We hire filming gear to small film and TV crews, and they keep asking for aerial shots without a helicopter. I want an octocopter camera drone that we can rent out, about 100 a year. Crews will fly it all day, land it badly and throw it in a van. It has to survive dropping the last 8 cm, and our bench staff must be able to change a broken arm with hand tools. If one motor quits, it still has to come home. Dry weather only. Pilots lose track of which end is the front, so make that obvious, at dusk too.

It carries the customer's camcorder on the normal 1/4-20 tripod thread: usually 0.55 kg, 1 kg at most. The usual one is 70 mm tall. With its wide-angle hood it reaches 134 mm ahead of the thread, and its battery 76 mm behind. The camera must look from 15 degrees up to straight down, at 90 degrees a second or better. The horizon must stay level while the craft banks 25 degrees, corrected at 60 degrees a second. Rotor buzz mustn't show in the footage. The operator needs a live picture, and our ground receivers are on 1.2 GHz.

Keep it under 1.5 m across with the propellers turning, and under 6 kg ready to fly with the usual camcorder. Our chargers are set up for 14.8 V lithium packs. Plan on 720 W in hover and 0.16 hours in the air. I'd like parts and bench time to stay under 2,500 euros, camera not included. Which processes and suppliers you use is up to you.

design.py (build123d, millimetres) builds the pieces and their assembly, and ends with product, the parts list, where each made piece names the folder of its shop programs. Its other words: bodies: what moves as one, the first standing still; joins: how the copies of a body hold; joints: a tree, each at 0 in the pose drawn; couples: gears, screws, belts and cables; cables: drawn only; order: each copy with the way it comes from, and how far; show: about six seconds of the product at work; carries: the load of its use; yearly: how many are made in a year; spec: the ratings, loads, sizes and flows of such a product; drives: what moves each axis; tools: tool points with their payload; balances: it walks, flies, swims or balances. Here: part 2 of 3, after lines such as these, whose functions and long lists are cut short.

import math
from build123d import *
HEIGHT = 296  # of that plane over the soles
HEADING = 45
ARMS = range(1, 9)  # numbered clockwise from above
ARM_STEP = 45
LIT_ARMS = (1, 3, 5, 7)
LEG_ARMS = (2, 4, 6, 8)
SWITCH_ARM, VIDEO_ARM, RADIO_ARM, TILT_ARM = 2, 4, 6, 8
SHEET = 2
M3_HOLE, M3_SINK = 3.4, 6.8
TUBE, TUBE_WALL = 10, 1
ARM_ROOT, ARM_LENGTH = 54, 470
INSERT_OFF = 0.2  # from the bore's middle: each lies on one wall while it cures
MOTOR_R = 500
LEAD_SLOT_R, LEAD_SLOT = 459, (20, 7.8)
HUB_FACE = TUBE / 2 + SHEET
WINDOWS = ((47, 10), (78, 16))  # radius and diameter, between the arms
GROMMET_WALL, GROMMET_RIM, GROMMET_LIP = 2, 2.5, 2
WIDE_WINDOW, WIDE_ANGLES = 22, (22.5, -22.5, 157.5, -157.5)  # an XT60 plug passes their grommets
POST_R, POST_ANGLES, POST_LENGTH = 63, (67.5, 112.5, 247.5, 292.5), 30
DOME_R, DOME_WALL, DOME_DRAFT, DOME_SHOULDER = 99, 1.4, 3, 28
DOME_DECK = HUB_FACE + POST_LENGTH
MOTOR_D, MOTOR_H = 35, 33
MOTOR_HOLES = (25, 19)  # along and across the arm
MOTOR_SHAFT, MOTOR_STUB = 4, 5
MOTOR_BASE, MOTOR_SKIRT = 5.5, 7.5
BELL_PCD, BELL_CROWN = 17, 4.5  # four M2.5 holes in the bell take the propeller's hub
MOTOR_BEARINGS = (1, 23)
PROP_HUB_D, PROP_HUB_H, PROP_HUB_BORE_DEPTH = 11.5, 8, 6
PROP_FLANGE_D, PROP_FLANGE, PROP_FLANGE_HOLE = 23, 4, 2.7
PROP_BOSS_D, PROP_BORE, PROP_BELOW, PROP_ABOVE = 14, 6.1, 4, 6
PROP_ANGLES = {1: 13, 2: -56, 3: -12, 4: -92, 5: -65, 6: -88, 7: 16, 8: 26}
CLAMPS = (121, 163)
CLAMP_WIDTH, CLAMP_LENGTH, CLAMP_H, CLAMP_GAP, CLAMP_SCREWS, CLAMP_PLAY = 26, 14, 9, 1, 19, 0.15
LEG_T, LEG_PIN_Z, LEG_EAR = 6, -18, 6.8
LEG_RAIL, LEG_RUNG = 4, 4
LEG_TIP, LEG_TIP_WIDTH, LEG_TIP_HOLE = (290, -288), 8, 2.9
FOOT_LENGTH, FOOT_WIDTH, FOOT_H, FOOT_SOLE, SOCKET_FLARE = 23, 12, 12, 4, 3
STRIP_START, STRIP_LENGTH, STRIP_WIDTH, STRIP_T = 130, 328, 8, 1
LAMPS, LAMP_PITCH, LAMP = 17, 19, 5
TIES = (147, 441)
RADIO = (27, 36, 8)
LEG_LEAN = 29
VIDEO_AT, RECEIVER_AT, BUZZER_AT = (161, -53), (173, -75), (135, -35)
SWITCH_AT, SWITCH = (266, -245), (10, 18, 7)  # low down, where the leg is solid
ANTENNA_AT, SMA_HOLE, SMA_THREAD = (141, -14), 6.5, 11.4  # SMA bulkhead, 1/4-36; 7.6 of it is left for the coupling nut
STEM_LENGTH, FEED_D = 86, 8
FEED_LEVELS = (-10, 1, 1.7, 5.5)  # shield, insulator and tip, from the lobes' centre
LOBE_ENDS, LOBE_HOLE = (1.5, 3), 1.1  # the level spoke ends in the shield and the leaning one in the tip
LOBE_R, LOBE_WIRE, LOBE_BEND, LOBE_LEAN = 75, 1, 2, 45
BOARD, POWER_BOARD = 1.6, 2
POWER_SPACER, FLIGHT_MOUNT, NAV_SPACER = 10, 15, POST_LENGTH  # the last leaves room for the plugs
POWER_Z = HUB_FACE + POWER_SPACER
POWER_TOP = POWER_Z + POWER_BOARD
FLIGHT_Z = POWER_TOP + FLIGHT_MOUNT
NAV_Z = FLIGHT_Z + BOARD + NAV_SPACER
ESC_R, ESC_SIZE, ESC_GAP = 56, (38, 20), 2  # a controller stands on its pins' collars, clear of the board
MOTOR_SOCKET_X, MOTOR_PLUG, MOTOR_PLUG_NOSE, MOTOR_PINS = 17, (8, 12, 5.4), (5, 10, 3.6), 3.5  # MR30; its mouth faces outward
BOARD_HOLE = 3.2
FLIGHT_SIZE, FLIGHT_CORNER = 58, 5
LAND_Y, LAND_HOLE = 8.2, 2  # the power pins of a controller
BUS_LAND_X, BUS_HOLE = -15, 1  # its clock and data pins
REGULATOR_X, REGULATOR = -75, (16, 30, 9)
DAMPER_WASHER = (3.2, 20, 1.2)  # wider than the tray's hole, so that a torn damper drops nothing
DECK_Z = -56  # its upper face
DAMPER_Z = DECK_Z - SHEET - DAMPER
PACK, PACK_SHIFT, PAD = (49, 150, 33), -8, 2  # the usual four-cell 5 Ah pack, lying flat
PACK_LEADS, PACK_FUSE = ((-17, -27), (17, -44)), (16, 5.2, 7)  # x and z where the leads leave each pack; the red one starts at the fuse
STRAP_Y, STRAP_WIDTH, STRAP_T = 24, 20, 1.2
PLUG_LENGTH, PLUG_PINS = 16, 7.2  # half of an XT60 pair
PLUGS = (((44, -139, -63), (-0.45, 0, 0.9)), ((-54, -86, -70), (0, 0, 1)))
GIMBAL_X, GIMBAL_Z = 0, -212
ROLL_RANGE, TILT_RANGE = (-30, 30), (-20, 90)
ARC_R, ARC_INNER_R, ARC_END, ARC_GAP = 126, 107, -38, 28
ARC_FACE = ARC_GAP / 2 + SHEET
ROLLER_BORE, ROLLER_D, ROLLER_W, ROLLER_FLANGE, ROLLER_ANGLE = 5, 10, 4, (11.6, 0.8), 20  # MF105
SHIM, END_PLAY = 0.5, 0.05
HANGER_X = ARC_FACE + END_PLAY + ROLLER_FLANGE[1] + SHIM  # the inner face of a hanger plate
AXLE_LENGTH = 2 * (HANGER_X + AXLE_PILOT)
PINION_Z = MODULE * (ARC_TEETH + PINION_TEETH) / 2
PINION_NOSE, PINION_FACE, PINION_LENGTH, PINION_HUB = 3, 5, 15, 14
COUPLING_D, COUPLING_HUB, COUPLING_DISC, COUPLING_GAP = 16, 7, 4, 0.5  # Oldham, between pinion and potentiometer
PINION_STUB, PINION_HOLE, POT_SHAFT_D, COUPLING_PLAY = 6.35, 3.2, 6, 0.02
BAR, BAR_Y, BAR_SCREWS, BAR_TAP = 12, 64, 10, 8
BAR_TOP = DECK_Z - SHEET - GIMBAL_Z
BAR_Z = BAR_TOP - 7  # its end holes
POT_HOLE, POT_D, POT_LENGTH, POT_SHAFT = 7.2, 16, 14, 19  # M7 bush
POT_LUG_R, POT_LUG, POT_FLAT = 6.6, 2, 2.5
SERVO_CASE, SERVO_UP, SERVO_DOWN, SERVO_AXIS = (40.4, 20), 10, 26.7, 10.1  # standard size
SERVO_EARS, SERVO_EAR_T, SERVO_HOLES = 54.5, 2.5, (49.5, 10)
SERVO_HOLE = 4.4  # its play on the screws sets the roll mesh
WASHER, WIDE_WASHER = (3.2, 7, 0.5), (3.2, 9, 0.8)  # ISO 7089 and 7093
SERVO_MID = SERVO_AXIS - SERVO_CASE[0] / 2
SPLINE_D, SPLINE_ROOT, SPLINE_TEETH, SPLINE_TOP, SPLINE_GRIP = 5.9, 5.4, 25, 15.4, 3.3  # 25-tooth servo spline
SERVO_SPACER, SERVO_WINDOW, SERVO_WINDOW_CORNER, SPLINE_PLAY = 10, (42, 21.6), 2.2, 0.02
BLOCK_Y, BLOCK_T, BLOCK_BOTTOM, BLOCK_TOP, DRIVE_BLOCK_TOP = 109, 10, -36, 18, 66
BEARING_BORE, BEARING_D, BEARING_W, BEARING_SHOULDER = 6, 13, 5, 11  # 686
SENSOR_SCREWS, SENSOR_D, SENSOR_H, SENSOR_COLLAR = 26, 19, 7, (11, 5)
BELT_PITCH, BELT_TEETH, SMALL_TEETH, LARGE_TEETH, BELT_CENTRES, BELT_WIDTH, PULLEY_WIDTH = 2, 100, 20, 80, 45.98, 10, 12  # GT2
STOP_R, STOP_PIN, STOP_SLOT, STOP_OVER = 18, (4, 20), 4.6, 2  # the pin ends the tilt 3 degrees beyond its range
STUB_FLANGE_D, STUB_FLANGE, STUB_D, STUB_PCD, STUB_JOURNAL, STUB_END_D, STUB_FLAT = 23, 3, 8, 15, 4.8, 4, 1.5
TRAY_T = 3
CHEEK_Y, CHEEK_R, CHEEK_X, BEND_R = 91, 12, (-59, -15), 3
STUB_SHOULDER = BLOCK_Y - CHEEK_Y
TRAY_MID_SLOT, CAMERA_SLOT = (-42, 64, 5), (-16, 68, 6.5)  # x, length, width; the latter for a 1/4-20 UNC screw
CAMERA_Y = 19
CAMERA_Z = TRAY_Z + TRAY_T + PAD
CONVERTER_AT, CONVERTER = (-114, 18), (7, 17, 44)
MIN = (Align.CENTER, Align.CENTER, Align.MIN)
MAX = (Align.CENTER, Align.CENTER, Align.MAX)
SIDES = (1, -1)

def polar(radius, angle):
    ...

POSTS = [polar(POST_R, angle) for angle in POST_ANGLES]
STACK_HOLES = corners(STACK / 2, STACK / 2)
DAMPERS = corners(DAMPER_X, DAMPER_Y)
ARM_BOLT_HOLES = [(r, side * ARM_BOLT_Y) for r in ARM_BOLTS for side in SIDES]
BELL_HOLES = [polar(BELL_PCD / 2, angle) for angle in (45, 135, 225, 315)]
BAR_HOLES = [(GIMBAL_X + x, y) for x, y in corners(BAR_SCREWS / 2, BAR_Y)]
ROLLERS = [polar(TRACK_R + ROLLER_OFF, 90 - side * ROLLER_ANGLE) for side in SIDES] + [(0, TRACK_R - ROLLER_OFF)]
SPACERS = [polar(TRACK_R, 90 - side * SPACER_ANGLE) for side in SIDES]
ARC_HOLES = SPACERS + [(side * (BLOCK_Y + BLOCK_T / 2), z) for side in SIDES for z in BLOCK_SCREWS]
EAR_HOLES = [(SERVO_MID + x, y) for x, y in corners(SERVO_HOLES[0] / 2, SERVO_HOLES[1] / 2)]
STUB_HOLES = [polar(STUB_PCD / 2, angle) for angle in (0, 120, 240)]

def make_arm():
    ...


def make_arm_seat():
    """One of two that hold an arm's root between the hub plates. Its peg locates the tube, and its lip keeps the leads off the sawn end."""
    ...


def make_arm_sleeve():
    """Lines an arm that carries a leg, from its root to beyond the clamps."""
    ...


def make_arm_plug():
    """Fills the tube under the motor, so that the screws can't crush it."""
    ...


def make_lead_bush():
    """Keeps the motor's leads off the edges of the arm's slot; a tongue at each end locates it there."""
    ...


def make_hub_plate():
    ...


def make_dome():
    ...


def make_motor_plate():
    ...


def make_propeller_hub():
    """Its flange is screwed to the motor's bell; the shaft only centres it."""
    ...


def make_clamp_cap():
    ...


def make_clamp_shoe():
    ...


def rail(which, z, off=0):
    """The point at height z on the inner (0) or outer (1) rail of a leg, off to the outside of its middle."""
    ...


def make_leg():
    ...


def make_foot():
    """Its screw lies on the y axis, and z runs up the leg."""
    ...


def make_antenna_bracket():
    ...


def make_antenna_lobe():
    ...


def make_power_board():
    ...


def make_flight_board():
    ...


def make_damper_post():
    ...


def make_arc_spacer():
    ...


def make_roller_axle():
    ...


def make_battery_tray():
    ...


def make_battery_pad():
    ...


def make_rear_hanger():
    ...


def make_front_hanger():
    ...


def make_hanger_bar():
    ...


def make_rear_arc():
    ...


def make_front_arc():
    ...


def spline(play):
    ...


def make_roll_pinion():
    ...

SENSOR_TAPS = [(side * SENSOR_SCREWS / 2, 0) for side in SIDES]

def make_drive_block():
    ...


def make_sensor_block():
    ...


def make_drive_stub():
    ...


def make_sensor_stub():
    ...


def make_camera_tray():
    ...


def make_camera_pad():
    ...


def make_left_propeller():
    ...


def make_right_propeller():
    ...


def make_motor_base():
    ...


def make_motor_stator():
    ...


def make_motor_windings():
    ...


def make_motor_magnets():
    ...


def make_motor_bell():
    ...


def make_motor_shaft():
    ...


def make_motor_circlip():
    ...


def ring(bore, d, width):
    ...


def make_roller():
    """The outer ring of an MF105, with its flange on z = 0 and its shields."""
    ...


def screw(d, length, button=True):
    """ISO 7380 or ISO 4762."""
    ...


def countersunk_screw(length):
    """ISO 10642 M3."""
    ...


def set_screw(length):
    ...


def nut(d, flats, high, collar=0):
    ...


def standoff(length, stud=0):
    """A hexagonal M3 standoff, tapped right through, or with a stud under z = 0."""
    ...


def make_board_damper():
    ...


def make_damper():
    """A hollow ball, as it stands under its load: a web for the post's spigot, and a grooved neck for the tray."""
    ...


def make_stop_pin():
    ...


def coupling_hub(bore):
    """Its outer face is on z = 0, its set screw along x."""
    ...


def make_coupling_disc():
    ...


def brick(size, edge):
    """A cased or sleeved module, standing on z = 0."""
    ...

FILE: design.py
def make_controller():
    nose = plug_nose()
    with BuildPart() as esc:
        Box(*ESC_SIZE, BOARD, align=MIN)
        for x, hole in ((0, LAND_HOLE), (BUS_LAND_X, BUS_HOLE)):  # two power pins, clock and data
            with Locations((x, 0)), GridLocations(0, 2 * LAND_Y, 1, 2):
                Cylinder(hole / 2 - 0.1, ESC_GAP + POWER_BOARD + 1, align=MAX)
                Cylinder(hole / 2 + 0.6, ESC_GAP, align=MAX)  # insulating collar
        with Locations((0, 0, BOARD)), GridLocations(6.5, 6.2, 2, 3):
            Box(5, 5, 1.2, align=MIN)  # three half bridges
        with Locations((-7, 0)):
            Box(5, 5, 1, align=MAX)  # processor
        with Locations(*[Plane((-ESC_SIZE[0] / 2, side * 4.4, BOARD + 3.9), z_dir=(1, 0, 0)) for side in SIDES]):
            Cylinder(4, 12, align=MIN)  # capacitors
        with Locations(Plane((MOTOR_SOCKET_X, 0, BOARD + MOTOR_PLUG[2] / 2), x_dir=(0, 1, 0), z_dir=(1, 0, 0))):  # the motor's socket
            Box(*MOTOR_PLUG[1:], MOTOR_PLUG[0] + 1, align=MAX)
            add(nose, mode=Mode.SUBTRACT)
    return esc.part


def plug_nose(grip=0):
    """The keyed part of an MR30 plug, under z = 0."""
    with BuildPart() as nose:
        with BuildSketch() as section:
            Rectangle(MOTOR_PLUG_NOSE[1], MOTOR_PLUG_NOSE[2] + grip)
            chamfer(section.vertices().group_by(Axis.X)[0], 1.2)
        extrude(amount=-MOTOR_PLUG_NOSE[0])
    return nose.part


def make_motor_plug():
    nose = plug_nose(0.04)
    with BuildPart() as plug:
        with BuildSketch():
            RectangleRounded(*MOTOR_PLUG[1:], 1.5)
        extrude(amount=MOTOR_PLUG[0])
        add(nose)
    return plug.part


def make_navigation_board():
    with BuildPart() as board:
        with BuildSketch():
            RectangleRounded(FLIGHT_SIZE - 4, FLIGHT_SIZE - 4, 4)
        extrude(amount=BOARD)
        with Locations(*STACK_HOLES):
            Hole(BOARD_HOLE / 2)
        with Locations((0, 0, BOARD)):
            Box(25, 25, 4, align=MIN)  # patch antenna
        with Locations((6, 0)):
            Box(16, 12, 2.4, align=MAX)  # receiver
    return board.part


def make_buzzer():
    with BuildPart() as buzzer:
        Cylinder(7, 8, align=MIN)
        fillet(buzzer.edges().group_by(Axis.Z)[-1], 1)
        with Locations((0, 0, 8)):
            Hole(1, 2)
    return buzzer.part


def make_safety_switch():
    case = brick(SWITCH, 1)
    with BuildPart() as switch:
        add(case)
        with Locations((0, 0, SWITCH[2])):
            Cylinder(3, 2, align=MIN)  # its button
    return switch.part


def make_light_strip():
    with BuildPart() as strip:
        Box(STRIP_LENGTH, STRIP_WIDTH, STRIP_T, align=MAX)
        with Locations((0, 0, -STRIP_T)):
            Box((LAMPS - 1) * LAMP_PITCH, 1, 0.6, mode=Mode.SUBTRACT)
    return strip.part


def make_lamps():
    with BuildPart() as lamps:
        with Locations((0, 0, -STRIP_T)):
            Box((LAMPS - 1) * LAMP_PITCH, 1, 0.3, align=MIN)
            with GridLocations(LAMP_PITCH, 0, LAMPS, 1):
                Box(LAMP, LAMP, 1.6, align=MAX)
    return lamps.part


def band(width, high, thick, across, corner):
    """A strap drawn tight round a rectangle, with its axis along z."""
    with BuildPart() as part:
        with BuildSketch():
            RectangleRounded(width + 2 * thick, high + 2 * thick, corner + thick)
            RectangleRounded(width, high, corner, mode=Mode.SUBTRACT)
        extrude(amount=across / 2, both=True)
    return part.part


def make_cable_tie():
    strap = band(TUBE, TUBE + STRIP_T, 1, 2.5, 0.05)
    with BuildPart() as tie:
        add(strap)
        with Locations((-TUBE / 2 - 2.2, 2)):
            Box(3.4, 4.4, 4.4)  # its head
    return tie.part


def make_transmitter_tie():
    """Round the transmitter and both rails of its leg; z = 0 is the leg's face."""
    across, half = Vector(polar(1, LEG_LEAN)), RADIO[0] / 2
    inner, outer = [(Vector(rail(k, VIDEO_AT[1] + side * half * across.Y, side * LEG_RAIL / 2)) - Vector(VIDEO_AT)).dot(across) for k, side in ((0, -1), (1, 1))]
    loop = [(inner, -LEG_T), (outer, -LEG_T), (outer, 0), (half, RADIO[2]), (-half, RADIO[2]), (inner, 0)]
    with BuildPart() as tie:
        with BuildSketch(Plane.XZ):
            Polygon(*loop, align=None)
            offset(amount=1)
            Polygon(*loop, align=None, mode=Mode.SUBTRACT)
        extrude(amount=2.5 / 2, both=True)
        with Locations((0, 0, -LEG_T - 2.2)):
            Box(4.4, 4.4, 3.4)  # its head
    return tie.part


def grommet(hole):
    with BuildPart() as part:
        with Locations((0, 0, GROMMET_LIP / 2), (0, 0, -SHEET - GROMMET_LIP / 2)):
            Cylinder(hole / 2 + GROMMET_RIM, GROMMET_LIP)
        fillet(part.edges().filter_by(GeomType.CIRCLE), 0.8)
        Cylinder(hole / 2, SHEET, align=MAX)
        Hole(hole / 2 - GROMMET_WALL)
    return part.part


def make_antenna_feed():
    """The collar on the coax's shield, with a hole for the level spoke of each lobe."""
    with BuildPart() as feed:
        with BuildSketch(Plane.XZ):
            Polygon((1.2, FEED_LEVELS[0]), (2.75, FEED_LEVELS[0]), (FEED_D / 2, -2), (FEED_D / 2, FEED_LEVELS[1]), (1.2, FEED_LEVELS[1]), align=None)
        revolve(axis=Axis.Z)
        with PolarLocations(LOBE_ENDS[0], 4):
            Cylinder(LOBE_HOLE / 2, FEED_D, rotation=(0, 90, 0), align=MIN, mode=Mode.SUBTRACT)
    return feed.part


def make_antenna_insulator():
    with BuildPart() as insulator:
        with BuildSketch(Plane.XZ):
            Polygon((0.45, FEED_LEVELS[0]), (1.2, FEED_LEVELS[0]), (1.2, FEED_LEVELS[1]), (FEED_D / 2, FEED_LEVELS[1]), (FEED_D / 2, FEED_LEVELS[2]), (0.45, FEED_LEVELS[2]), align=None)
        revolve(axis=Axis.Z)
    return insulator.part


def make_antenna_tip():
    """The cap on the coax's centre conductor, with a notch for the leaning spoke of each lobe."""
    with BuildPart() as tip:
        with BuildSketch(Plane.XZ) as half:
            Polygon((0, FEED_LEVELS[0]), (0.45, FEED_LEVELS[0]), (0.45, FEED_LEVELS[2]), (FEED_D / 2, FEED_LEVELS[2]), (FEED_D / 2, FEED_LEVELS[3]), (0, FEED_LEVELS[3]), align=None)
            fillet(half.vertices().group_by(Axis.Y)[-1].sort_by(Axis.X)[-1], 0.6)
        revolve(axis=Axis.Z)
        r, z = polar(LOBE_ENDS[1], LOBE_LEAN)
        with PolarLocations(0, 4), Locations(Plane((r, 0, z), x_dir=(0, -1, 0), z_dir=(r, 0, z))):
            Cylinder(LOBE_HOLE / 2, FEED_D, align=MIN, mode=Mode.SUBTRACT)
            Box(FEED_D, LOBE_HOLE, FEED_D, align=(Align.MIN, Align.CENTER, Align.MIN), mode=Mode.SUBTRACT)
    return tip.part


def make_antenna_plug():
    with BuildPart() as plug:
        with BuildSketch():
            RegularPolygon(4, 6, major_radius=False)
        extrude(amount=4)
        Cylinder(6.35 / 2, SMA_THREAD, align=MAX)
    return plug.part


def make_battery_plug():
    with BuildPart() as plug:
        with BuildSketch():
            RectangleRounded(8.2, 16, 2)
        extrude(amount=PLUG_LENGTH)
        chamfer(plug.edges().group_by(Axis.Z)[-1], 0.5)
        with Locations((0, 0, PLUG_LENGTH / 2)), GridLocations(8.2, 0, 2, 1):
            Box(1, 10, 7, mode=Mode.SUBTRACT)  # finger grips
    return plug.part


def make_servo_case():
    with BuildPart() as case:
        with BuildSketch(Plane.XY.offset(-SERVO_DOWN)):
            with Locations((SERVO_MID, 0)):
                RectangleRounded(*SERVO_CASE, 1.5)
        extrude(amount=SERVO_DOWN + SERVO_UP)
        chamfer(case.edges().group_by(Axis.Z)[0], 0.8)
        with BuildSketch():
            with Locations((SERVO_MID, 0)):
                RectangleRounded(SERVO_EARS, SERVO_CASE[1], 1.6)
            with Locations(*EAR_HOLES):
                Circle(SERVO_HOLE / 2, mode=Mode.SUBTRACT)
        extrude(amount=SERVO_EAR_T)
        with Locations((0, 0, SERVO_UP)):
            Cylinder(6.5, 1.6, align=MIN)
            with Locations((-8, 0)):
                Cylinder(5, 1.6, align=MIN)
            Cylinder(SPLINE_D / 2 + 0.05, 8, mode=Mode.SUBTRACT)
    return case.part


def make_servo_output():
    with BuildPart() as output:
        with Locations((0, 0, SERVO_UP - 4)):
            Cylinder(SPLINE_D / 2, 5.6, align=MIN)
        with BuildSketch(Plane.XY.offset(SERVO_UP + 1.6)):
            Polygon(*spline(-0.01), align=None)
        extrude(amount=SPLINE_TOP - SERVO_UP - 1.6)
        with Locations((0, 0, SPLINE_TOP)):
            Hole(1.5, 5)
    return output.part


def make_roll_pot():
    with BuildPart() as pot:
        Cylinder(POT_D / 2, POT_LENGTH, align=MAX)
        chamfer(pot.edges().group_by(Axis.Z)[0], 0.8)
        Cylinder(3.5, 6.5, align=MIN)
        with Locations((-POT_LUG_R, 0)):
            Cylinder(POT_LUG / 2, SHEET - 0.5, align=MIN)  # keeps it from turning
        with Locations((0, 0, -4)):
            Cylinder(POT_SHAFT_D / 2 + 0.03, 12, align=MIN, mode=Mode.SUBTRACT)
    return pot.part


def make_roll_pot_shaft():
    with BuildPart() as shaft:
        with Locations((0, 0, -4)):
            Cylinder((POT_SHAFT_D - COUPLING_PLAY) / 2, POT_SHAFT + 4, align=MIN)
        chamfer(shaft.edges().group_by(Axis.Z)[-1], 0.4)
        with Locations((POT_FLAT, 0, 10)):
            Box(2, 6, 12, align=(Align.MIN, Align.CENTER, Align.MIN), mode=Mode.SUBTRACT)
    return shaft.part


def make_tilt_pot():
    with BuildPart() as pot:
        with BuildSketch():
            SlotCenterToCenter(SENSOR_SCREWS, 8)
        extrude(amount=2)
        Cylinder(SENSOR_D / 2, SENSOR_H, align=MIN)
        Hole(4.05)
        with Locations((0, 0, SENSOR_H / 2)):
            Cylinder(7.1, 2.2, mode=Mode.SUBTRACT)  # for the wiper's disc
        with Locations(*SENSOR_TAPS):
            Hole(M3_HOLE / 2)
    return pot.part


COLLAR_SCREW_Z = SENSOR_H + (SENSOR_COLLAR[1] + 0.5) / 2


def make_tilt_pot_rotor():
    with BuildPart() as rotor:
        Cylinder(4, SENSOR_H + 0.5, align=MIN)
        with Locations((0, 0, SENSOR_H / 2)):
            Cylinder(7, 2)  # the wiper's disc
        with Locations((0, 0, SENSOR_H + 0.5)):
            Cylinder(SENSOR_COLLAR[0] / 2, SENSOR_COLLAR[1] - 0.5, align=MIN)
        Hole(STUB_END_D / 2)
        with Locations(Plane((0, 0, COLLAR_SCREW_Z), z_dir=(1, 0, 0))):
            Cylinder(1.5, SENSOR_COLLAR[0], align=MIN, mode=Mode.SUBTRACT)  # M3
    return rotor.part


BELT_RADII = [teeth * BELT_PITCH / (2 * math.pi) for teeth in (LARGE_TEETH, SMALL_TEETH)]
BELT_LEAN = math.asin((BELT_RADII[0] - BELT_RADII[1]) / BELT_CENTRES)
BELT_RUN = BELT_CENTRES * math.cos(BELT_LEAN)


def on_belt(s, off):
    """The point s along the belt's pitch line from where it leaves the large pulley, and off outside it."""
    (large, small), lean = BELT_RADII, BELT_LEAN
    if s > (half := BELT_RUN + small * (math.pi / 2 - lean)):
        x, y = on_belt(2 * half - s, off)
        return x, -y
    if 0 <= s <= BELT_RUN:
        return (large + off) * math.sin(lean) + s * math.cos(lean), (large + off) * math.cos(lean) - s * math.sin(lean)
    centre, radius, turn = (0, large, s / large) if s < 0 else (BELT_CENTRES, small, (s - BELT_RUN) / small)
    return centre + (radius + off) * math.sin(lean + turn), (radius + off) * math.cos(lean + turn)


def make_belt():
    start = BELT_RUN + BELT_RADII[1] * (math.pi / 2 - BELT_LEAN) - BELT_TEETH * BELT_PITCH / 2  # a tooth lies on the line of centres at each end
    tooth = ((-0.55, -0.27), (-0.3, -0.9), (0.3, -0.9), (0.55, -0.27))
    back = [on_belt(s, 0.38) for s in (0, BELT_RUN)]
    with BuildPart() as belt:
        with BuildSketch():
            with BuildLine():
                Line(*back)
                ThreePointArc(back[1], (BELT_CENTRES + BELT_RADII[1] + 0.38, 0), (back[1][0], -back[1][1]))
                Line(*[(x, -y) for x, y in back])
                ThreePointArc(back[0], (-BELT_RADII[0] - 0.38, 0), (back[0][0], -back[0][1]))
            make_face()
            Polygon(*[on_belt(start + k * BELT_PITCH + s, off) for k in range(BELT_TEETH) for s, off in tooth][::-1], align=None, mode=Mode.SUBTRACT)
        extrude(amount=BELT_WIDTH / 2, both=True)
    return belt.part


def pulley(teeth):
    radius = teeth * BELT_PITCH / (2 * math.pi) - 0.29
    with BuildPart() as wheel:
        with BuildSketch():
            Circle(radius)
            with PolarLocations(radius, teeth):
                Rectangle(1.5, 1.15, mode=Mode.SUBTRACT)
        extrude(amount=PULLEY_WIDTH)
        with Locations((0, 0, 0), (0, 0, PULLEY_WIDTH - 0.7)):
            Cylinder(radius + 1.8, 0.7, align=MIN)
    return wheel.part


def make_large_pulley():
    wheel = pulley(LARGE_TEETH)
    with BuildPart() as part:
        add(wheel)
        Hole(STUB_D / 2)
        with Locations(*STUB_HOLES):
            Hole(1.5)
        with PolarLocations(STOP_R - 1, 4, -110, 200):
            Hole(4.5)
        with BuildSketch():  # the stop pin runs here
            low, high = 180 - TILT_RANGE[1] - STOP_OVER, 180 - TILT_RANGE[0] + STOP_OVER
            SlotArc(Edge.make_three_point_arc(*[polar(STOP_R, angle) for angle in (low, (low + high) / 2, high)]), STOP_SLOT)
        extrude(amount=PULLEY_WIDTH, mode=Mode.SUBTRACT)
    return part.part


SMALL_PULLEY_LENGTH = BLOCK_Y + BLOCK_T + SERVO_EAR_T - SPLINE_TOP + SPLINE_GRIP - CHEEK_Y - TRAY_T


def make_small_pulley():
    wheel = pulley(SMALL_TEETH)
    with BuildPart() as part:
        add(wheel)
        with Locations((0, 0, PULLEY_WIDTH)):
            Cylinder(5, SMALL_PULLEY_LENGTH - PULLEY_WIDTH, align=MIN)
        with BuildSketch(Plane.XY.offset(SMALL_PULLEY_LENGTH)):
            Polygon(*spline(SPLINE_PLAY), align=None)
        extrude(amount=-SPLINE_GRIP, mode=Mode.SUBTRACT)
        Cylinder(3, SMALL_PULLEY_LENGTH - SPLINE_GRIP - 4.5, align=MIN, mode=Mode.SUBTRACT)
        Hole(M3_HOLE / 2)
    return part.part


LENS_Z, LENS_R, HOOD_X = 34, 28, (98, 134)  # from the camera's tripod socket


def lens_hood():
    with BuildPart() as hood:
        for wall, mode in ((0, Mode.ADD), (2, Mode.SUBTRACT)):
            for x, width, high in ((HOOD_X[0] + wall, 98, 64), (HOOD_X[1], 108, 68)):
                with BuildSketch(Plane.YZ.offset(x)):
                    with Locations((0, LENS_Z)):
                        RectangleRounded(width - 2 * wall, high - 2 * wall, 9 - wall)
            loft(ruled=True, mode=mode)
            if not wall:
                chamfer(hood.edges().group_by(Axis.X)[0], 2)
    return hood.part


def make_camera_body():
    hood = lens_hood()
    with BuildPart() as body:
        for x, width, high, corner in ((-46, 56, 66, 9), (-20, 64, 70, 12), (30, 66, 70, 14), (68, 66, 68, 16)):
            with BuildSketch(Plane.YZ.offset(x)):
                with Locations((0, high / 2)):
                    RectangleRounded(width, high, corner)
        loft(ruled=True)
        with Locations(Plane((68, 0, LENS_Z), z_dir=(1, 0, 0))):
            Cylinder(28, 10, align=MIN)  # focus ring
            with Locations((0, 0, 10)):
                Cone(30, 33, HOOD_X[0] - 78, align=MIN)  # wide-angle converter
        with BuildSketch(Plane.XZ.offset(-28)):  # folded screen
            with Locations((22, 35)):
                RectangleRounded(76, 44, 6)
        extrude(amount=-8)
        with BuildSketch(Plane.XZ.offset(28)):  # grip
            with Locations((24, 30)):
                SlotOverall(80, 26)
        extrude(amount=9)
        with Locations((-46, 0, 45)):
            Box(30, 32, 42, align=(Align.MAX, Align.CENTER, Align.CENTER))  # its battery
        fillet(body.edges().group_by(Axis.X)[0], 2.5)
        add(hood)
        with Locations(Plane((HOOD_X[0] - 10, 0, LENS_Z), z_dir=(0, -1, -1))):
            Cylinder(4, 39, align=MIN)  # the converter's clamp screw
        with Locations(Plane((HOOD_X[0] - 1, 0, LENS_Z), z_dir=(1, 0, 0))):  # the front lens lies behind a lip
            Cylinder(LENS_R, 2, align=MIN, mode=Mode.SUBTRACT)
            Cylinder(LENS_R - 1, 4, align=MIN, mode=Mode.SUBTRACT)
        Cylinder(6.35 / 2, 6, align=MIN, mode=Mode.SUBTRACT)  # 1/4-20 UNC
    return body.part


def make_camera_lens():
    with BuildPart() as lens:
        with BuildSketch(Plane.XZ):
            with BuildLine():
                Polyline((0, 7), (0, 0), (LENS_R, 0), (LENS_R, 2), (LENS_R - 1, 2))
                RadiusArc((LENS_R - 1, 2), (0, 7), -76)
            make_face()
        revolve(axis=Axis.Z)
    return lens.part


def make_camera_screw():
    with BuildPart() as part:
        Cylinder(9, 3, align=MIN)
        with BuildSketch(Plane.XY.offset(3)):
            Circle(12.5)
            with PolarLocations(12.7, 24):
                Circle(0.8, mode=Mode.SUBTRACT)
        extrude(amount=6)
        Cylinder(6.35 / 2, TRAY_T + PAD + 4.5, align=MAX)
    return part.part


# ---------------------------------------------------------------- places

UP, DOWN, FORE, AFT, LEFT, RIGHT = (0, 0, 1), (0, 0, -1), (1, 0, 0), (-1, 0, 0), (0, 1, 0), (0, -1, 0)
CRAFT = Pos(0, 0, HEIGHT) * Rot(0, 0, HEADING)
GIMBAL = CRAFT * Pos(GIMBAL_X, 0, GIMBAL_Z)


def at(frame, x, y, z, way=UP, across=None):
    """A place in a frame, with the piece's z along way and its x along across."""
    return frame * Location(Plane((x, y, z), x_dir=across or (LEFT if abs(way[0]) > 0.9 else FORE), z_dir=way))


def arm(n):
    return CRAFT * Rot(0, 0, -ARM_STEP * (n - 1))


def motor(n):
    return arm(n) * Pos(MOTOR_R, 0, HUB_FACE)


def rotor(n, z=0):
    return motor(n) * Pos(0, 0, z) * Rot(0, 0, PROP_ANGLES[n] - HEADING + ARM_STEP * (n - 1))


def on_leg(n, spot, side):
    return at(arm(n), spot[0], side * LEG_T / 2, spot[1], (0, side, 0)) * Rot(0, 0, -side * LEG_LEAN)


def leg_tip(n):
    return arm(n) * Pos(LEG_TIP[0], 0, LEG_TIP[1]) * Rot(0, -LEG_LEAN, 0)


def plug(k):
    (x, y, z), way = PLUGS[k]
    return at(CRAFT, x, y, z, way, (way[2], 0, -way[0]))


ANTENNA = arm(VIDEO_ARM) * Pos(*ANTENNA_AT, CLAMP_H + SHEET)
FEED = ANTENNA * Pos(0, 0, STEM_LENGTH)
ROLL_SERVO = at(GIMBAL, HANGER_X + SHEET + SERVO_SPACER + SERVO_EAR_T, 0, PINION_Z, AFT, RIGHT)
PINION = ROLL_SERVO * Pos(0, 0, SPLINE_TOP - SPLINE_GRIP)
COUPLING = at(PINION, 0, 0, PINION_NOSE + PINION_FACE + COUPLING_GAP, UP, LEFT)
COUPLING_HUBS = [COUPLING, at(COUPLING, 0, 0, 2 * COUPLING_HUB + COUPLING_DISC, DOWN)]
ROLL_POT = at(GIMBAL, -HANGER_X - SHEET, 0, PINION_Z, FORE, UP)
TILT_SERVO = at(GIMBAL, 0, BLOCK_Y + BLOCK_T + SERVO_EAR_T, BELT_CENTRES, RIGHT, UP)
TILT_POT = at(GIMBAL, 0, -BLOCK_Y - BLOCK_T, 0, RIGHT, UP)
STUBS = [at(GIMBAL, 0, side * CHEEK_Y, 0, (0, side, 0), UP) for side in SIDES]
CAMERA = GIMBAL * Pos(CAMERA_SLOT[0], CAMERA_Y, CAMERA_Z)
ROLLER_PLACES = [at(GIMBAL, side * (HANGER_X - SHIM), y, z, (-side, 0, 0)) for side in SIDES for y, z in ROLLERS]
PROP_TOP = MOTOR_H + PROP_HUB_H + PROP_BELOW + PROP_ABOVE
PACK_Z = DECK_Z + PAD
ESC_Z = POWER_TOP + ESC_GAP
MOTOR_PLUG_Z = ESC_Z + BOARD + MOTOR_PLUG[2] / 2
NARROW_ANGLES = [angle for k in range(-4, 4) if (angle := ARM_STEP * (k + 0.5)) not in WIDE_ANGLES]

if __name__ == "__main__":
    tube, hub_plate, motor_plate, propeller_hub = make_arm(), make_hub_plate(), make_motor_plate(), make_propeller_hub()
    left_propeller, right_propeller = make_left_propeller(), make_right_propeller()
    cap, shoe, leg, foot, lobe = make_clamp_cap(), make_clamp_shoe(), make_leg(), make_foot(), make_antenna_lobe()
    post, bar, axle, spacer = make_damper_post(), make_hanger_bar(), make_roller_axle(), make_arc_spacer()
    base, stator, windings, magnets = make_motor_base(), make_motor_stator(), make_motor_windings(), make_motor_magnets()
    bell, shaft, circlip, motor_bearing = make_motor_bell(), make_motor_shaft(), make_motor_circlip(), ring(MOTOR_SHAFT + 0.05, 9, 4)
    m3 = {length: screw(3, length) for length in (6, 8, 10, 12, 16, 18, 20)}
    seat, sleeve, arm_plug, motor_plug = make_arm_seat(), make_arm_sleeve(), make_arm_plug(), make_motor_plug()
    foot_screw, foot_nut, hub_screw, grub = screw(2.5, 16, False), nut(2.5, 5, 2, 0.75), screw(2.5, 8, False), set_screw(5)
    m3_nut, m6_nut, m6_washer = nut(3, 5.5, 2.4, 1.6), nut(6, 10, 5.2, 1.8), ring(6.4, 12, 1.6)
    washer, wide_washer, damper_washer, bush = ring(*WASHER), ring(*WIDE_WASHER), ring(*DAMPER_WASHER), make_lead_bush()
    power_spacer, flight_mount, nav_spacer = standoff(POWER_SPACER, 6), make_board_damper(), ring(3, 6, NAV_SPACER)
    dome_post, servo_spacer, damper, controller = ring(3, 6, POST_LENGTH), standoff(SERVO_SPACER), make_damper(), make_controller()
    strip, lamps, tie, radio = make_light_strip(), make_lamps(), make_cable_tie(), brick(RADIO, 1.5)
    pack, pack_fuse, half_plug, tray_screw = brick(PACK, 3), brick(PACK_FUSE, 0.5), make_battery_plug(), countersunk_screw(8)
    narrow_grommet, wide_grommet = grommet(WINDOWS[1][1]), grommet(WIDE_WINDOW)
    strap = band(2 * PACK[0], PACK[2] + PAD + SHEET, STRAP_T, STRAP_WIDTH, 0.05)
    servo_case, servo_output, roller, roller_ring, shim = make_servo_case(), make_servo_output(), make_roller(), ring(ROLLER_BORE, 6.4, ROLLER_W), ring(ROLLER_BORE + 0.05, 7, SHIM)
    outer_ring, inner_ring = ring(8.3, BEARING_D, BEARING_W), ring(BEARING_BORE, 8.2, BEARING_W)
    strips = [arm(n) * Pos(STRIP_START + STRIP_LENGTH / 2, 0, -TUBE / 2) for n in LIT_ARMS]

    assembly = Compound(children=[
        *[CRAFT * Pos(0, 0, z) * hub_plate for z in (-HUB_FACE, TUBE / 2)],  # Hub plate
        arm(1) * tube,  # Front arm-1
        arm(5) * tube,  # Rear arm-1
        *[arm(n) * tube for n in ARMS if n not in (1, 5)],  # Arm
        *[at(arm(n), 0, 0, 0, way_up) * seat for n in ARMS for way_up in (UP, DOWN)],  # Arm seat
        *[at(arm(n), ARM_ROOT, INSERT_OFF, 0) * sleeve for n in LEG_ARMS],  # Arm sleeve
        *[at(arm(n), MOTOR_R, 0, -INSERT_OFF) * arm_plug for n in ARMS],  # Arm plug
        *[at(arm(n), r, y, -HUB_FACE, DOWN) * m3[20] for n in ARMS for r, y in ARM_BOLT_HOLES],  # Arm bolt
        *[at(arm(n), r, y, HUB_FACE) * m3_nut for n in ARMS for r, y in ARM_BOLT_HOLES],  # Arm nut
        *[at(arm(n), LEAD_SLOT_R, TUBE / 2, 0, LEFT) * bush for n in ARMS],  # Lead bush
        *[at(CRAFT, *polar(WINDOWS[1][0], angle), HUB_FACE) * narrow_grommet for angle in NARROW_ANGLES],  # Upper grommet
        *[at(CRAFT, *polar(WINDOWS[1][0], angle), HUB_FACE) * wide_grommet for angle in WIDE_ANGLES],  # Wide grommet
        *[at(CRAFT, *polar(WINDOWS[1][0], angle), -TUBE / 2) * wide_grommet for angle in WIDE_ANGLES],  # Lower grommet
        *[at(CRAFT, x, y, HUB_FACE) * dome_post for x, y in POSTS],  # Dome post
        *[at(CRAFT, x, y, TUBE / 2, DOWN) * m3[6] for x, y in POSTS + STACK_HOLES],  # Spacer screw
        CRAFT * make_dome(),  # Dome-1
        *[at(CRAFT, x, y, DOME_DECK + DOME_WALL) * wide_washer for x, y in POSTS],  # Dome washer
        *[at(CRAFT, x, y, DOME_DECK + DOME_WALL + WIDE_WASHER[2]) * m3[8] for x, y in POSTS],  # Dome screw

        *[motor(n) * Pos(0, 0, -SHEET) * motor_plate for n in ARMS],  # Motor plate
        *[motor(n) * base for n in ARMS],  # Motor base
        *[motor(n) * stator for n in ARMS],  # Motor stator
        *[motor(n) * windings for n in ARMS],  # Motor windings
        *[motor(n) * Pos(0, 0, z) * motor_bearing for n in ARMS for z in MOTOR_BEARINGS],  # Motor bearing
        *[rotor(n) * bell for n in ARMS],  # Motor bell
        *[rotor(n) * magnets for n in ARMS],  # Motor magnets
        *[rotor(n) * shaft for n in ARMS],  # Motor shaft
        *[rotor(n) * circlip for n in ARMS],  # Motor circlip
        *[at(motor(n), side * MOTOR_HOLES[0] / 2, 0, -SHEET - TUBE, DOWN) * wide_washer for n in ARMS for side in SIDES],  # Motor washer
        *[at(motor(n), side * MOTOR_HOLES[0] / 2, 0, -SHEET - TUBE - WIDE_WASHER[2], DOWN) * m3[18] for n in ARMS for side in SIDES],  # Long motor screw
        *[at(motor(n), 0, side * MOTOR_HOLES[1] / 2, -SHEET, DOWN) * m3[6] for n in ARMS for side in SIDES],  # Short motor screw
        *[rotor(n, MOTOR_H) * propeller_hub for n in ARMS],  # Propeller hub
        *[at(rotor(n, MOTOR_H), x, y, PROP_FLANGE) * hub_screw for n in ARMS for x, y in BELL_HOLES],  # Hub screw
        *[rotor(n, PROP_TOP - PROP_ABOVE) * right_propeller for n in LIT_ARMS],  # Clockwise propeller
        *[rotor(n, PROP_TOP - PROP_ABOVE) * left_propeller for n in LEG_ARMS],  # Anticlockwise propeller
        *[rotor(n, PROP_TOP) * m6_washer for n in ARMS],  # Propeller washer
        *[rotor(n, PROP_TOP + 1.6) * m6_nut for n in ARMS],  # Propeller nut

        *[at(arm(n), r, 0, 0) * cap for n in LEG_ARMS for r in CLAMPS],  # Clamp cap
        *[at(arm(n), r, 0, 0, DOWN) * shoe for n in LEG_ARMS for r in CLAMPS],  # Clamp shoe
        *[at(arm(n), r, side * CLAMP_SCREWS / 2, CLAMP_H + SHEET * ((n, r) == (VIDEO_ARM, CLAMPS[0]))) * m3[16] for n in LEG_ARMS for r in CLAMPS for side in SIDES],  # Clamp screw
        *[at(arm(n), 0, LEG_T / 2, 0, RIGHT) * leg for n in LEG_ARMS],  # Leg
        *[at(arm(n), r, -LEG_T / 2, LEG_PIN_Z, RIGHT) * m3[12] for n in LEG_ARMS for r in CLAMPS],  # Leg screw
        *[leg_tip(n) * foot for n in LEG_ARMS],  # Foot
        *[at(arm(n), LEG_TIP[0], -FOOT_WIDTH / 2, LEG_TIP[1], RIGHT) * foot_screw for n in LEG_ARMS],  # Foot screw
        *[at(arm(n), LEG_TIP[0], FOOT_WIDTH / 2, LEG_TIP[1], LEFT) * foot_nut for n in LEG_ARMS],  # Foot nut

        *[place * strip for place in strips],  # Light strip
        strips[0] * lamps,  # Red lamps-1
        strips[2] * lamps,  # Green lamps-1
        *[place * lamps for place in strips[1::2]],  # White lamps
        *[at(arm(n), r, 0, -STRIP_T / 2, FORE) * tie for n in LIT_ARMS for r in TIES],  # Cable tie
        on_leg(VIDEO_ARM, VIDEO_AT, -1) * radio,  # Video transmitter-1
        on_leg(VIDEO_ARM, VIDEO_AT, -1) * make_transmitter_tie(),  # Transmitter tie-1
        on_leg(RADIO_ARM, RECEIVER_AT, 1) * radio,  # Radio receiver-1
        on_leg(RADIO_ARM, BUZZER_AT, 1) * make_buzzer(),  # Buzzer-1
        on_leg(SWITCH_ARM, SWITCH_AT, 1) * make_safety_switch(),  # Safety switch-1
        at(arm(VIDEO_ARM), CLAMPS[0], 0, CLAMP_H) * make_antenna_bracket(),  # Antenna bracket-1
        ANTENNA * make_antenna_plug(),  # Antenna plug-1
        ANTENNA * Pos(0, 0, 4) * ring(0.9, 3.6, 24),  # Antenna coax-1
        ANTENNA * Pos(0, 0, 28) * ring(0.9, 6, 18),  # Antenna coupler-1
        ANTENNA * Pos(0, 0, 46) * ring(0.9, 5.5, STEM_LENGTH - 56),  # Antenna stem-1
        FEED * make_antenna_feed(),  # Antenna feed-1
        FEED * make_antenna_insulator(),  # Antenna insulator-1

        FEED * make_antenna_tip(),  # Antenna tip-1
        at(ANTENNA, 0, 0, -SHEET, DOWN) * nut(6.35, 8, 1.8),  # Antenna nut-1
        *[FEED * Rot(0, 0, 90 * k) * Rot(LOBE_LEAN, 0, 0) * lobe for k in range(4)],  # Antenna lobe

        *[at(CRAFT, x, y, POWER_Z, DOWN) * power_spacer for x, y in STACK_HOLES],  # Power spacer
        at(CRAFT, 0, 0, POWER_Z) * make_power_board(),  # Power board-1
        *[at(arm(n), ESC_R, 0, ESC_Z) * controller for n in ARMS],  # Motor controller
        *[at(arm(n), ESC_R + MOTOR_SOCKET_X, 0, MOTOR_PLUG_Z, FORE) * motor_plug for n in ARMS],  # Motor plug
        *[at(CRAFT, x, y, FLIGHT_Z, DOWN) * flight_mount for x, y in STACK_HOLES],  # Board damper
        at(CRAFT, 0, 0, FLIGHT_Z) * make_flight_board(),  # Flight board-1
        *[at(CRAFT, x, y, FLIGHT_Z + BOARD) * nav_spacer for x, y in STACK_HOLES],  # Navigation spacer
        at(CRAFT, 0, 0, NAV_Z) * make_navigation_board(),  # Navigation board-1
        *[at(CRAFT, x, y, NAV_Z + BOARD) * m3[6] for x, y in STACK_HOLES],  # Navigation screw
        at(CRAFT, REGULATOR_X, 0, -HUB_FACE, DOWN) * brick(REGULATOR, 1.5),  # Servo regulator-1

        *[at(CRAFT, x, y, DAMPER_Z) * damper for x, y in DAMPERS],  # Gimbal damper
        *[at(CRAFT, x, y, DAMPER_Z, DOWN) * damper_washer for x, y in DAMPERS],  # Damper washer
        *[at(CRAFT, x, y, -TUBE / 2) * m3[10] for x, y in DAMPERS],  # Damper screw
        *[at(CRAFT, x, y, DAMPER_Z) * post for x, y in DAMPERS],  # Damper post
        *[at(CRAFT, x, y, DAMPER_Z - DAMPER_WASHER[2], DOWN) * m3[10] for x, y in DAMPERS],  # Post screw
        at(CRAFT, 0, 0, DECK_Z - SHEET) * make_battery_tray(),  # Battery tray-1
        at(CRAFT, 0, 0, DECK_Z) * make_battery_pad(),  # Battery pad-1
        *[at(CRAFT, -side * PACK[0] / 2, PACK_SHIFT, PACK_Z) * pack for side in SIDES],  # Battery
        *[at(CRAFT, x, PACK_SHIFT - PACK[1] / 2, z + 2.5, RIGHT) * pack_fuse for x, z in PACK_LEADS],  # Pack fuse
        *[at(CRAFT, 0, side * STRAP_Y, PACK_Z + (PACK[2] - PAD - SHEET) / 2, RIGHT) * strap for side in SIDES],  # Battery strap
        *[plug(k) * half_plug for k in range(2)],  # Battery socket
        *[plug(k) * Rot(180, 0, 0) * half_plug for k in range(2)],  # Battery plug

        *[at(GIMBAL, 0, side * BAR_Y, BAR_TOP) * bar for side in SIDES],  # Hanger bar
        *[at(CRAFT, x, y, DECK_Z - 0.04) * tray_screw for x, y in BAR_HOLES],  # Tray screw
        at(GIMBAL, HANGER_X, 0, 0, FORE) * make_front_hanger(),  # Front hanger-1
        at(GIMBAL, -HANGER_X - SHEET, 0, 0, FORE) * make_rear_hanger(),  # Rear hanger-1
        *[at(GIMBAL, side * (HANGER_X + SHEET), end * BAR_Y, BAR_Z, (side, 0, 0)) * m3[8] for side in SIDES for end in SIDES],  # Hanger screw
        *[at(GIMBAL, -AXLE_LENGTH / 2, y, z, FORE) * axle for y, z in ROLLERS],  # Roller axle
        *[place * roller for place in ROLLER_PLACES],  # Roller
        *[place * roller_ring for place in ROLLER_PLACES],  # Roller inner ring
        *[place * Pos(0, 0, -SHIM) * shim for place in ROLLER_PLACES],  # Roller shim
        *[at(place, 0, 0, -SHIM - SHEET, DOWN) * wide_washer for place in ROLLER_PLACES],  # Roller washer
        *[at(place, 0, 0, -SHIM - SHEET - WIDE_WASHER[2], DOWN) * m3[8] for place in ROLLER_PLACES],  # Roller screw
        ROLL_SERVO * servo_case,  # Servo case-1
        ROLL_SERVO * servo_output,  # Servo output-1
        *[at(ROLL_SERVO, x, y, SERVO_EAR_T) * servo_spacer for x, y in EAR_HOLES],  # Servo spacer
        *[at(ROLL_SERVO, x, y, SERVO_EAR_T + SERVO_SPACER + SHEET) * m3[6] for x, y in EAR_HOLES],  # Servo spacer screw
        *[at(servo, x, y, 0, DOWN) * washer for servo in (ROLL_SERVO, TILT_SERVO) for x, y in EAR_HOLES],  # Servo washer
        *[at(ROLL_SERVO, x, y, -WASHER[2], DOWN) * m3[8] for x, y in EAR_HOLES],  # Servo screw
        PINION * make_roll_pinion(),  # Roll pinion-1
        at(PINION, 0, 0, PINION_LENGTH) * screw(3, 16, False),  # Pinion screw-1
        COUPLING_HUBS[0] * coupling_hub(PINION_STUB),  # Driving coupling hub-1
        COUPLING_HUBS[1] * coupling_hub(POT_SHAFT_D),  # Driven coupling hub-1
        COUPLING * Pos(0, 0, COUPLING_HUB) * make_coupling_disc(),  # Coupling disc-1
        *[at(place, r + 5, 0, COUPLING_HUB / 2, FORE) * grub for place, r in zip(COUPLING_HUBS, ((PINION_STUB - COUPLING_PLAY) / 2, POT_FLAT))],  # Pinion set screw
        ROLL_POT * make_roll_pot(),  # Roll potentiometer-1
        ROLL_POT * make_roll_pot_shaft(),  # Roll potentiometer shaft-1
        at(ROLL_POT, 0, 0, SHEET) * nut(7, 10, 2),  # Potentiometer nut-1

        at(GIMBAL, ARC_GAP / 2, 0, 0, FORE) * make_front_arc(),  # Front arc-1
        at(GIMBAL, -ARC_FACE, 0, 0, FORE) * make_rear_arc(),  # Rear arc-1
        *[at(GIMBAL, -ARC_GAP / 2, y, z, FORE) * spacer for y, z in SPACERS],  # Arc spacer
        *[at(GIMBAL, side * ARC_FACE, y, z, (side, 0, 0)) * m3[8] for side in SIDES for y, z in ARC_HOLES],  # Arc screw
        at(GIMBAL, 0, BLOCK_Y + BLOCK_T, 0, RIGHT, UP) * make_drive_block(),  # Drive block-1
        at(GIMBAL, 0, -BLOCK_Y - BLOCK_T, 0, LEFT, UP) * make_sensor_block(),  # Sensor block-1
        *[place * Pos(0, 0, STUB_SHOULDER) * outer_ring for place in STUBS],  # Tilt bearing outer ring
        *[place * Pos(0, 0, STUB_SHOULDER) * inner_ring for place in STUBS],  # Tilt bearing inner ring
        TILT_SERVO * servo_case,  # Servo case-2
        TILT_SERVO * servo_output,  # Servo output-2
        *[at(TILT_SERVO, x, y, -WASHER[2], DOWN) * m3[8] for x, y in EAR_HOLES],  # Servo screw
        at(GIMBAL, 0, CHEEK_Y + TRAY_T, BELT_CENTRES, LEFT, UP) * make_small_pulley(),  # Small pulley-1
        at(TILT_SERVO, 0, 0, SPLINE_TOP + 4.5) * screw(3, 8, False),  # Spline screw-1
        at(GIMBAL, 0, CHEEK_Y + TRAY_T + PULLEY_WIDTH / 2, 0, LEFT, UP) * make_belt(),  # Belt-1
        at(GIMBAL, 0, BLOCK_Y + BLOCK_T, -STOP_R, RIGHT) * make_stop_pin(),  # Stop pin-1
        TILT_POT * make_tilt_pot(),  # Tilt potentiometer-1
        TILT_POT * make_tilt_pot_rotor(),  # Tilt potentiometer rotor-1
        at(TILT_POT, STUB_FLAT + 4, 0, COLLAR_SCREW_Z, FORE) * set_screw(4),  # Collar set screw-1
        *[at(TILT_POT, x, y, 2) * m3[6] for x, y in SENSOR_TAPS],  # Potentiometer screw
        at(GIMBAL, -ARC_FACE, *CONVERTER_AT, AFT) * brick((*CONVERTER[1:], CONVERTER[0]), 1.2),  # Video converter-1

        GIMBAL * make_camera_tray(),  # Camera tray-1
        STUBS[0] * make_drive_stub(),  # Drive stub-1
        STUBS[1] * make_sensor_stub(),  # Sensor stub-1
        at(STUBS[0], 0, 0, STUB_SHOULDER + BEARING_W) * washer,  # Bearing washer-1
        at(STUBS[0], 0, 0, STUB_SHOULDER + BEARING_W + WASHER[2]) * m3[6],  # Bearing screw-1
        STUBS[0] * Pos(0, 0, TRAY_T) * make_large_pulley(),  # Large pulley-1
        *[at(STUBS[0], x, y, -STUB_FLANGE, DOWN) * m3[12] for x, y in STUB_HOLES],  # Pulley screw
        *[at(STUBS[1], x, y, -STUB_FLANGE, DOWN) * m3[12] for x, y in STUB_HOLES],  # Stub screw
        *[at(STUBS[1], x, y, TRAY_T, UP, (-y, x, 0)) * m3_nut for x, y in STUB_HOLES],  # Stub nut
        CAMERA * Pos(0, 0, -PAD) * make_camera_pad(),  # Camera pad-1
        CAMERA * make_camera_body(),  # Camera body-1
        at(CAMERA, HOOD_X[0] - 1, 0, LENS_Z, FORE) * make_camera_lens(),  # Camera lens-1
        at(CAMERA, 0, 0, -PAD - TRAY_T, DOWN) * make_camera_screw(),  # Camera screw-1
    ])


# ---------------------------------------------------------------- product

def spot(frame, x, y, z):
    return [round(v, 3) for v in (frame * Pos(x, y, z)).position]


def way(frame, direction):
    return [round(v, 5) for v in (frame * Pos(*direction)).position - frame.position]


def copies(name, *numbers):
    return [f"{name}-{k}" for k in numbers]


def first(count, *names):
    return [f"{name}-{k + 1}" for name in names for k in range(count)]


def share(k, count, *names):
    """The k-th lot of so many copies."""
    return [f"{name}-{count * (k - 1) + j + 1}" for name in names for j in range(count)]


def made(folder, material, finish="black anodised", **more):
    return {"folder": folder, "material": material, "finish": finish, **more}


def bought(name, material, finish, grams, **more):
    return {"bought": name, "material": material, "finish": finish, "grams": grams, **more}


def thread(d, pitch, start, end, male=False):
    return {"male": male, "d": d, "pitch": pitch, "from": list(start), "to": list(end)}


def spacer_unit(name, material, finish, grams, length, stud=0):
    threads = [thread(3, 0.5, (0, 0, length), (0, 0, length - 6 if stud else 0))] + [thread(3, 0.5, (0, 0, -0.75), (0, 0, -stud), True)] * bool(stud)
    return bought(name, material, finish, grams, threads=threads)


PLATE, STRONG, PROFILE = "aluminium 6061-T6", "aluminium 7075-T6", "aluminium 6063-T6"
MOTOR = "brushless outrunner motor 2814, 600 KV, 14.8 V 25 A 350 W, shaft 4, bell tapped for a bolt-on hub"
SERVO = "digital servo, standard size, metal gears, 6 V 2.5 A, 1 N m, 0.07 s per 60 deg, turns without end stops, for an outside potentiometer"
LIGHT = "LED light strip 8 x 328, 17 lamps, 12 to 17 V 2 W, self-adhesive"
STEM = "semi-rigid coaxial antenna stem with long SMA bulkhead and two-pole head, 50 ohm"
CAMCORDER = "HD camcorder with wide-angle converter, hood and its own battery"
ROLLER = "flanged ball bearing MF105ZZ, 5 x 10 x 4"
THREE_TURN = "three-turn potentiometer 5k, 16 mm, D shaft 6, M7 bush, locating lug"
HOLLOW_POT = "hollow-shaft potentiometer 5k, bore 4, set-screw collar"
OLDHAM = "Oldham coupling 16 x 18, bores 6.35 and 6, no backlash, 1 mm offset, 0.7 N m"
XT60 = "XT60 connector pair, 60 A, 180 A for 10 s"
FASTENERS = {
    "ISO7380 M3x6": ("Spacer screw", "Short motor screw", "Navigation screw", "Servo spacer screw", "Potentiometer screw", "Bearing screw"),
    "ISO7380 M3x8": ("Hanger screw", "Servo screw", "Arc screw", "Roller screw"), "ISO10642 M3x8": ("Tray screw",),
    "ISO7380 M3x10": ("Damper screw", "Post screw"), "ISO7380 M3x12": ("Stub screw", "Leg screw", "Pulley screw"),
    "ISO7380 M3x16": ("Clamp screw",), "ISO7380 M3x18": ("Long motor screw",), "ISO7380 M3x20": ("Arm bolt",),
    "ISO4762 M2.5x8": ("Hub screw",), "ISO4762 M2.5x16": ("Foot screw",), "ISO4762 M3x8": ("Spline screw",), "ISO4762 M3x16": ("Pinion screw",),
    "ISO4026 M3x5": ("Pinion set screw",), "ISO4026 M3x4": ("Collar set screw",),
    "ISO10511 M3": ("Arm nut", "Stub nut"), "ISO7040 M6": ("Propeller nut",), "ISO10511 M2.5": ("Foot nut",), "ISO7089 M6": ("Propeller washer",),
    "ISO7089 M3": ("Servo washer", "Bearing washer"),
}

pieces = {
    "Hub plate": made("hub_plate", PLATE),
    "Arm": made("arm", PLATE),
    "Front arm": made("arm", PLATE, "#d2341c anodised"),
    "Rear arm": made("arm", PLATE, "#e0b020 anodised"),
    "Arm seat": made("arm_seat", "PA12", "black plastic"),
    "Arm sleeve": made("arm_sleeve", PLATE, "aluminium"),
    "Arm plug": made("arm_plug", PLATE),
    "Dome": made("dome", "PC", "black plastic"),
    "Lead bush": made("lead_bush", "PA12", "black plastic"),
    "Motor plate": made("motor_plate", PLATE),
    "Propeller hub": made("propeller_hub", STRONG),
    "Clamp cap": made("clamp_cap", PROFILE),
    "Clamp shoe": made("clamp_shoe", PROFILE),
    "Leg": made("leg", STRONG),
    "Foot": made("foot", "rubber EPDM", "black rubber"),
    "Antenna bracket": made("antenna_bracket", PLATE),
    "Antenna lobe": made("antenna_lobe", "brass C260", "tin"),
    "Power board": made("power_board", "FR4", "black plastic"),
    "Flight board": made("flight_board", "FR4", "red plastic"),
    "Damper post": made("damper_post", PLATE),
    "Battery tray": made("battery_tray", PLATE),
    "Battery pad": made("battery_pad", "foam", "black foam"),
    "Hanger bar": made("hanger_bar", PLATE),
    "Front hanger": made("front_hanger", PLATE),
    "Rear hanger": made("rear_hanger", PLATE),
    "Roller axle": made("roller_axle", PLATE),
    "Roll pinion": made("roll_pinion", "brass C360", "brass"),
    "Front arc": made("front_arc", STRONG),
    "Rear arc": made("rear_arc", STRONG),
    "Arc spacer": made("arc_spacer", PLATE),
    "Drive block": made("drive_block", PLATE),
    "Sensor block": made("sensor_block", PLATE),
    "Drive stub": made("drive_stub", STRONG),
    "Sensor stub": made("sensor_stub", STRONG),
    "Camera tray": made("camera_tray", "aluminium 5052-H32"),
    "Camera pad": made("camera_pad", "cork", "cork"),

    **{f"{hand} propeller": bought(f"multirotor propeller 13 x 4.5 inch, {hand.lower()}, bore 6, balanced", "PA6-GF30", "#2a2826 plastic", 24) for hand in ("Clockwise", "Anticlockwise")},
    "Motor base": bought(MOTOR, "aluminium", "black anodised", 13, threads=[
        thread(3, 0.5, (x, y, 0), (x, y, MOTOR_BASE)) for side in SIDES for x, y in ((side * MOTOR_HOLES[0] / 2, 0), (0, side * MOTOR_HOLES[1] / 2))]),
    "Motor stator": bought(MOTOR, "electrical steel", "grey paint", 31),
    "Motor windings": bought(MOTOR, "copper", "copper", 22),
    "Motor bearing": bought(MOTOR, "bearing steel", "steel", 1),
    "Motor bell": bought(MOTOR, "aluminium and steel", "black anodised", 25, threads=[thread(2.5, 0.45, (x, y, MOTOR_H), (x, y, MOTOR_H - BELL_CROWN)) for x, y in BELL_HOLES]),
    "Motor magnets": bought(MOTOR, "neodymium alloy", "nickel", 17),
    "Motor shaft": bought(MOTOR, "hardened steel", "steel", 4),
    "Motor circlip": bought(MOTOR, "spring steel", "blackened steel", 0.1),
    "Motor controller": bought("brushless speed controller 35 A, 14.8 V, I2C with pull-ups, on four pins, with MR30 socket", "FR4", "dark green paint", 17),
    "Motor plug": bought("MR30 three-pole keyed plug, 15 A, 30 A peak", "PA6", "yellow plastic", 1.5),
    "Navigation board": bought("navigation module with satellite receiver and compass, 5 V 0.5 W", "FR4", "green paint", 28),
    "Servo regulator": bought("switching regulator module, 6 V 8 A out", "plastic", "grey plastic", 18),
    "Video transmitter": bought("video transmitter 1.2 GHz, 12 to 17 V 3 W", "aluminium", "#8a8478 paint", 26),
    "Video converter": bought("HDMI to composite video converter, 12 to 17 V 1 W", "plastic", "dark green plastic", 14),
    "Radio receiver": bought("radio control receiver 2.4 GHz, 5 V 0.3 W", "plastic", "#8c9a9c plastic", 12),
    "Buzzer": bought("buzzer 5 V 0.2 W, 14 mm", "plastic", "black plastic", 3),
    "Safety switch": bought("latching push switch, cased 10 x 18 x 7, 5 V 10 mA", "plastic", "red plastic", 4),
    "Light strip": bought(LIGHT, "flexible circuit", "#a8641e plastic", 6),
    "Red lamps": bought(LIGHT, "plastic", "#ff3018 plastic", 1),
    "Green lamps": bought(LIGHT, "plastic", "#50f070 plastic", 1),
    "White lamps": bought(LIGHT, "plastic", "white plastic", 1),
    "Cable tie": bought("cable tie 2.5 x 100, nylon, 80 N", "PA6", "black plastic", 0.2, flexible=True),
    "Transmitter tie": bought("cable tie 2.5 x 140, heat-stabilised nylon, 80 N", "PA6", "black plastic", 0.3, flexible=True),
    "Upper grommet": bought("rubber grommet for a 16 mm hole, 16 x 12, 2 mm panel", "rubber", "black rubber", 1.4, flexible=True),
    **{name: bought("rubber grommet for a 22 mm hole, 22 x 18, 2 mm panel", "rubber", "black rubber", 1.7, flexible=True) for name in ("Wide grommet", "Lower grommet")},
    **{name: bought("large washer ISO 7093, 3.2 x 9 x 0.8", "stainless steel 304", "stainless steel", 0.35) for name in ("Motor washer", "Roller washer")},
    "Dome washer": bought("large nylon washer, 3.2 x 9 x 0.8", "PA6", "black plastic", 0.05),
    "Dome screw": bought("nylon button head screw M3 x 8", "PA6", "black plastic", 0.1, threads=[thread(3, 0.5, (0, 0, 0), (0, 0, -8), True)]),  # put in dry, at 0.1 N m
    "Antenna plug": bought(STEM, "brass", "gold", 3, threads=[thread(6.35, 0.706, (0, 0, 0), (0, 0, -SMA_THREAD), True)]),
    "Antenna coax": bought(STEM, "copper", "tin", 2),
    "Antenna coupler": bought(STEM, "brass", "red plastic", 3),
    "Antenna stem": bought(STEM, "copper", "white plastic", 3),
    "Antenna feed": bought(STEM, "brass", "black paint", 2.5),
    "Antenna insulator": bought(STEM, "PTFE", "white plastic", 0.2),
    "Antenna tip": bought(STEM, "brass", "black paint", 1.5),
    "Antenna nut": bought("SMA bulkhead nut 1/4-36", "brass", "gold", 0.4, threads=[thread(6.35, 0.706, (0, 0, 0), (0, 0, 1.8))]),
    **{name: spacer_unit("aluminium round spacer M3 x 30, threaded, outside 6", "aluminium", "aluminium", 1.8, POST_LENGTH) for name in ("Dome post", "Navigation spacer")},
    "Power spacer": spacer_unit("male-female hexagon standoff M3 x 10 + 6, 5.5 across flats, brass", "brass", "nickel", 2.2, POWER_SPACER, 6),
    "Board damper": spacer_unit("rubber buffer mount 8 x 15 M3, stud 6 mm and tapped hole", "rubber on steel plates", "black rubber", 2, FLIGHT_MOUNT, 6),
    "Servo spacer": spacer_unit("hexagon standoff M3 x 10, female-female, 5.5 across flats, brass", "brass", "nickel", 1.8, SERVO_SPACER),
    "Gimbal damper": bought("hollow silicone gimbal damper 22 x 19, 40 Shore A, 6 N/mm, for 900 g", "silicone", "black rubber", 2.5, flexible=True),
    "Damper washer": bought("penny washer 3.2 x 20 x 1.2, black", "steel", "blackened steel", 2.9),
    "Battery": bought("lithium polymer battery pack 4S, 14.8 V 5000 mAh 30 C, with balance lead", "lithium polymer cells in sleeve", "#77777c plastic", 490),
    "Pack fuse": bought("fuse 125 A, 32 V DC, holds 200 A for 5 s, breaks 1.5 kA, soldered into the lead and sleeved", "plastic", "black plastic", 3),
    "Battery strap": bought("hook-and-loop battery strap 20 x 350", "fabric", "black fabric", 5, flexible=True),
    "Battery socket": bought(XT60, "PA6", "yellow plastic", 4),
    "Battery plug": bought(XT60, "PA6", "yellow plastic", 4),
    "Roller": bought(ROLLER, "bearing steel", "steel", 1),
    "Roller inner ring": bought(ROLLER, "bearing steel", "steel", 0.4),
    "Roller shim": bought("inner-ring shim 5 x 7 x 0.5, steel", "steel", "steel", 0.1),
    "Tilt bearing outer ring": {"bought": "BEARING 686"},
    "Tilt bearing inner ring": {"bought": "BEARING 686"},
    "Servo case": bought(SERVO, "PA6-GF30", "black plastic", 54),
    "Servo output": bought(SERVO, "steel", "steel", 2, threads=[thread(3, 0.5, (0, 0, SPLINE_TOP), (0, 0, SPLINE_TOP - 5))]),
    "Roll potentiometer": bought(THREE_TURN, "plastic", "black plastic", 9, threads=[thread(7, 0.75, (0, 0, 0), (0, 0, 6.5), True)]),
    "Roll potentiometer shaft": bought(THREE_TURN, "brass", "nickel", 5),
    **{f"{name} coupling hub": bought(OLDHAM, "aluminium", "aluminium", 3.3, threads=[thread(3, 0.5, (COUPLING_D / 2, 0, COUPLING_HUB / 2), (bore / 2, 0, COUPLING_HUB / 2))])
       for name, bore in (("Driving", PINION_STUB), ("Driven", POT_SHAFT_D))},
    "Coupling disc": bought(OLDHAM, "acetal", "black plastic", 0.7),
    "Stop pin": {"bought": "ISO2338 4x20"},
    "Potentiometer nut": bought("panel nut M7 x 0.75", "brass", "nickel", 0.8, threads=[thread(7, 0.75, (0, 0, 0), (0, 0, 2))]),
    "Tilt potentiometer": bought(HOLLOW_POT, "plastic", "black plastic", 4),
    "Tilt potentiometer rotor": bought(HOLLOW_POT, "aluminium", "aluminium", 2, threads=[
        thread(3, 0.5, (SENSOR_COLLAR[0] / 2, 0, COLLAR_SCREW_Z), (STUB_END_D / 2, 0, COLLAR_SCREW_Z))]),
    "Small pulley": bought("timing pulley GT2, 20 teeth, 10 mm belt, 25-tooth servo spline", "aluminium", "aluminium", 4),
    "Large pulley": bought("timing pulley GT2, 80 teeth, 10 mm belt, bore 8, three M3 holes", "aluminium", "aluminium", 47, threads=[
        thread(3, 0.5, (x, y, 0), (x, y, PULLEY_WIDTH)) for x, y in STUB_HOLES]),
    "Belt": bought("timing belt round-tooth 2 mm, 10 wide, endless, 200 long, 100 teeth", "rubber", "black rubber", 2.6, flexible=True),
    "Camera body": bought(CAMCORDER, "plastic", "#1e1e22 plastic", 515, threads=[thread(6.35, 1.27, (0, 0, 0), (0, 0, 6))]),
    "Camera lens": bought(CAMCORDER, "glass", "#1c2c48 plastic", 35),
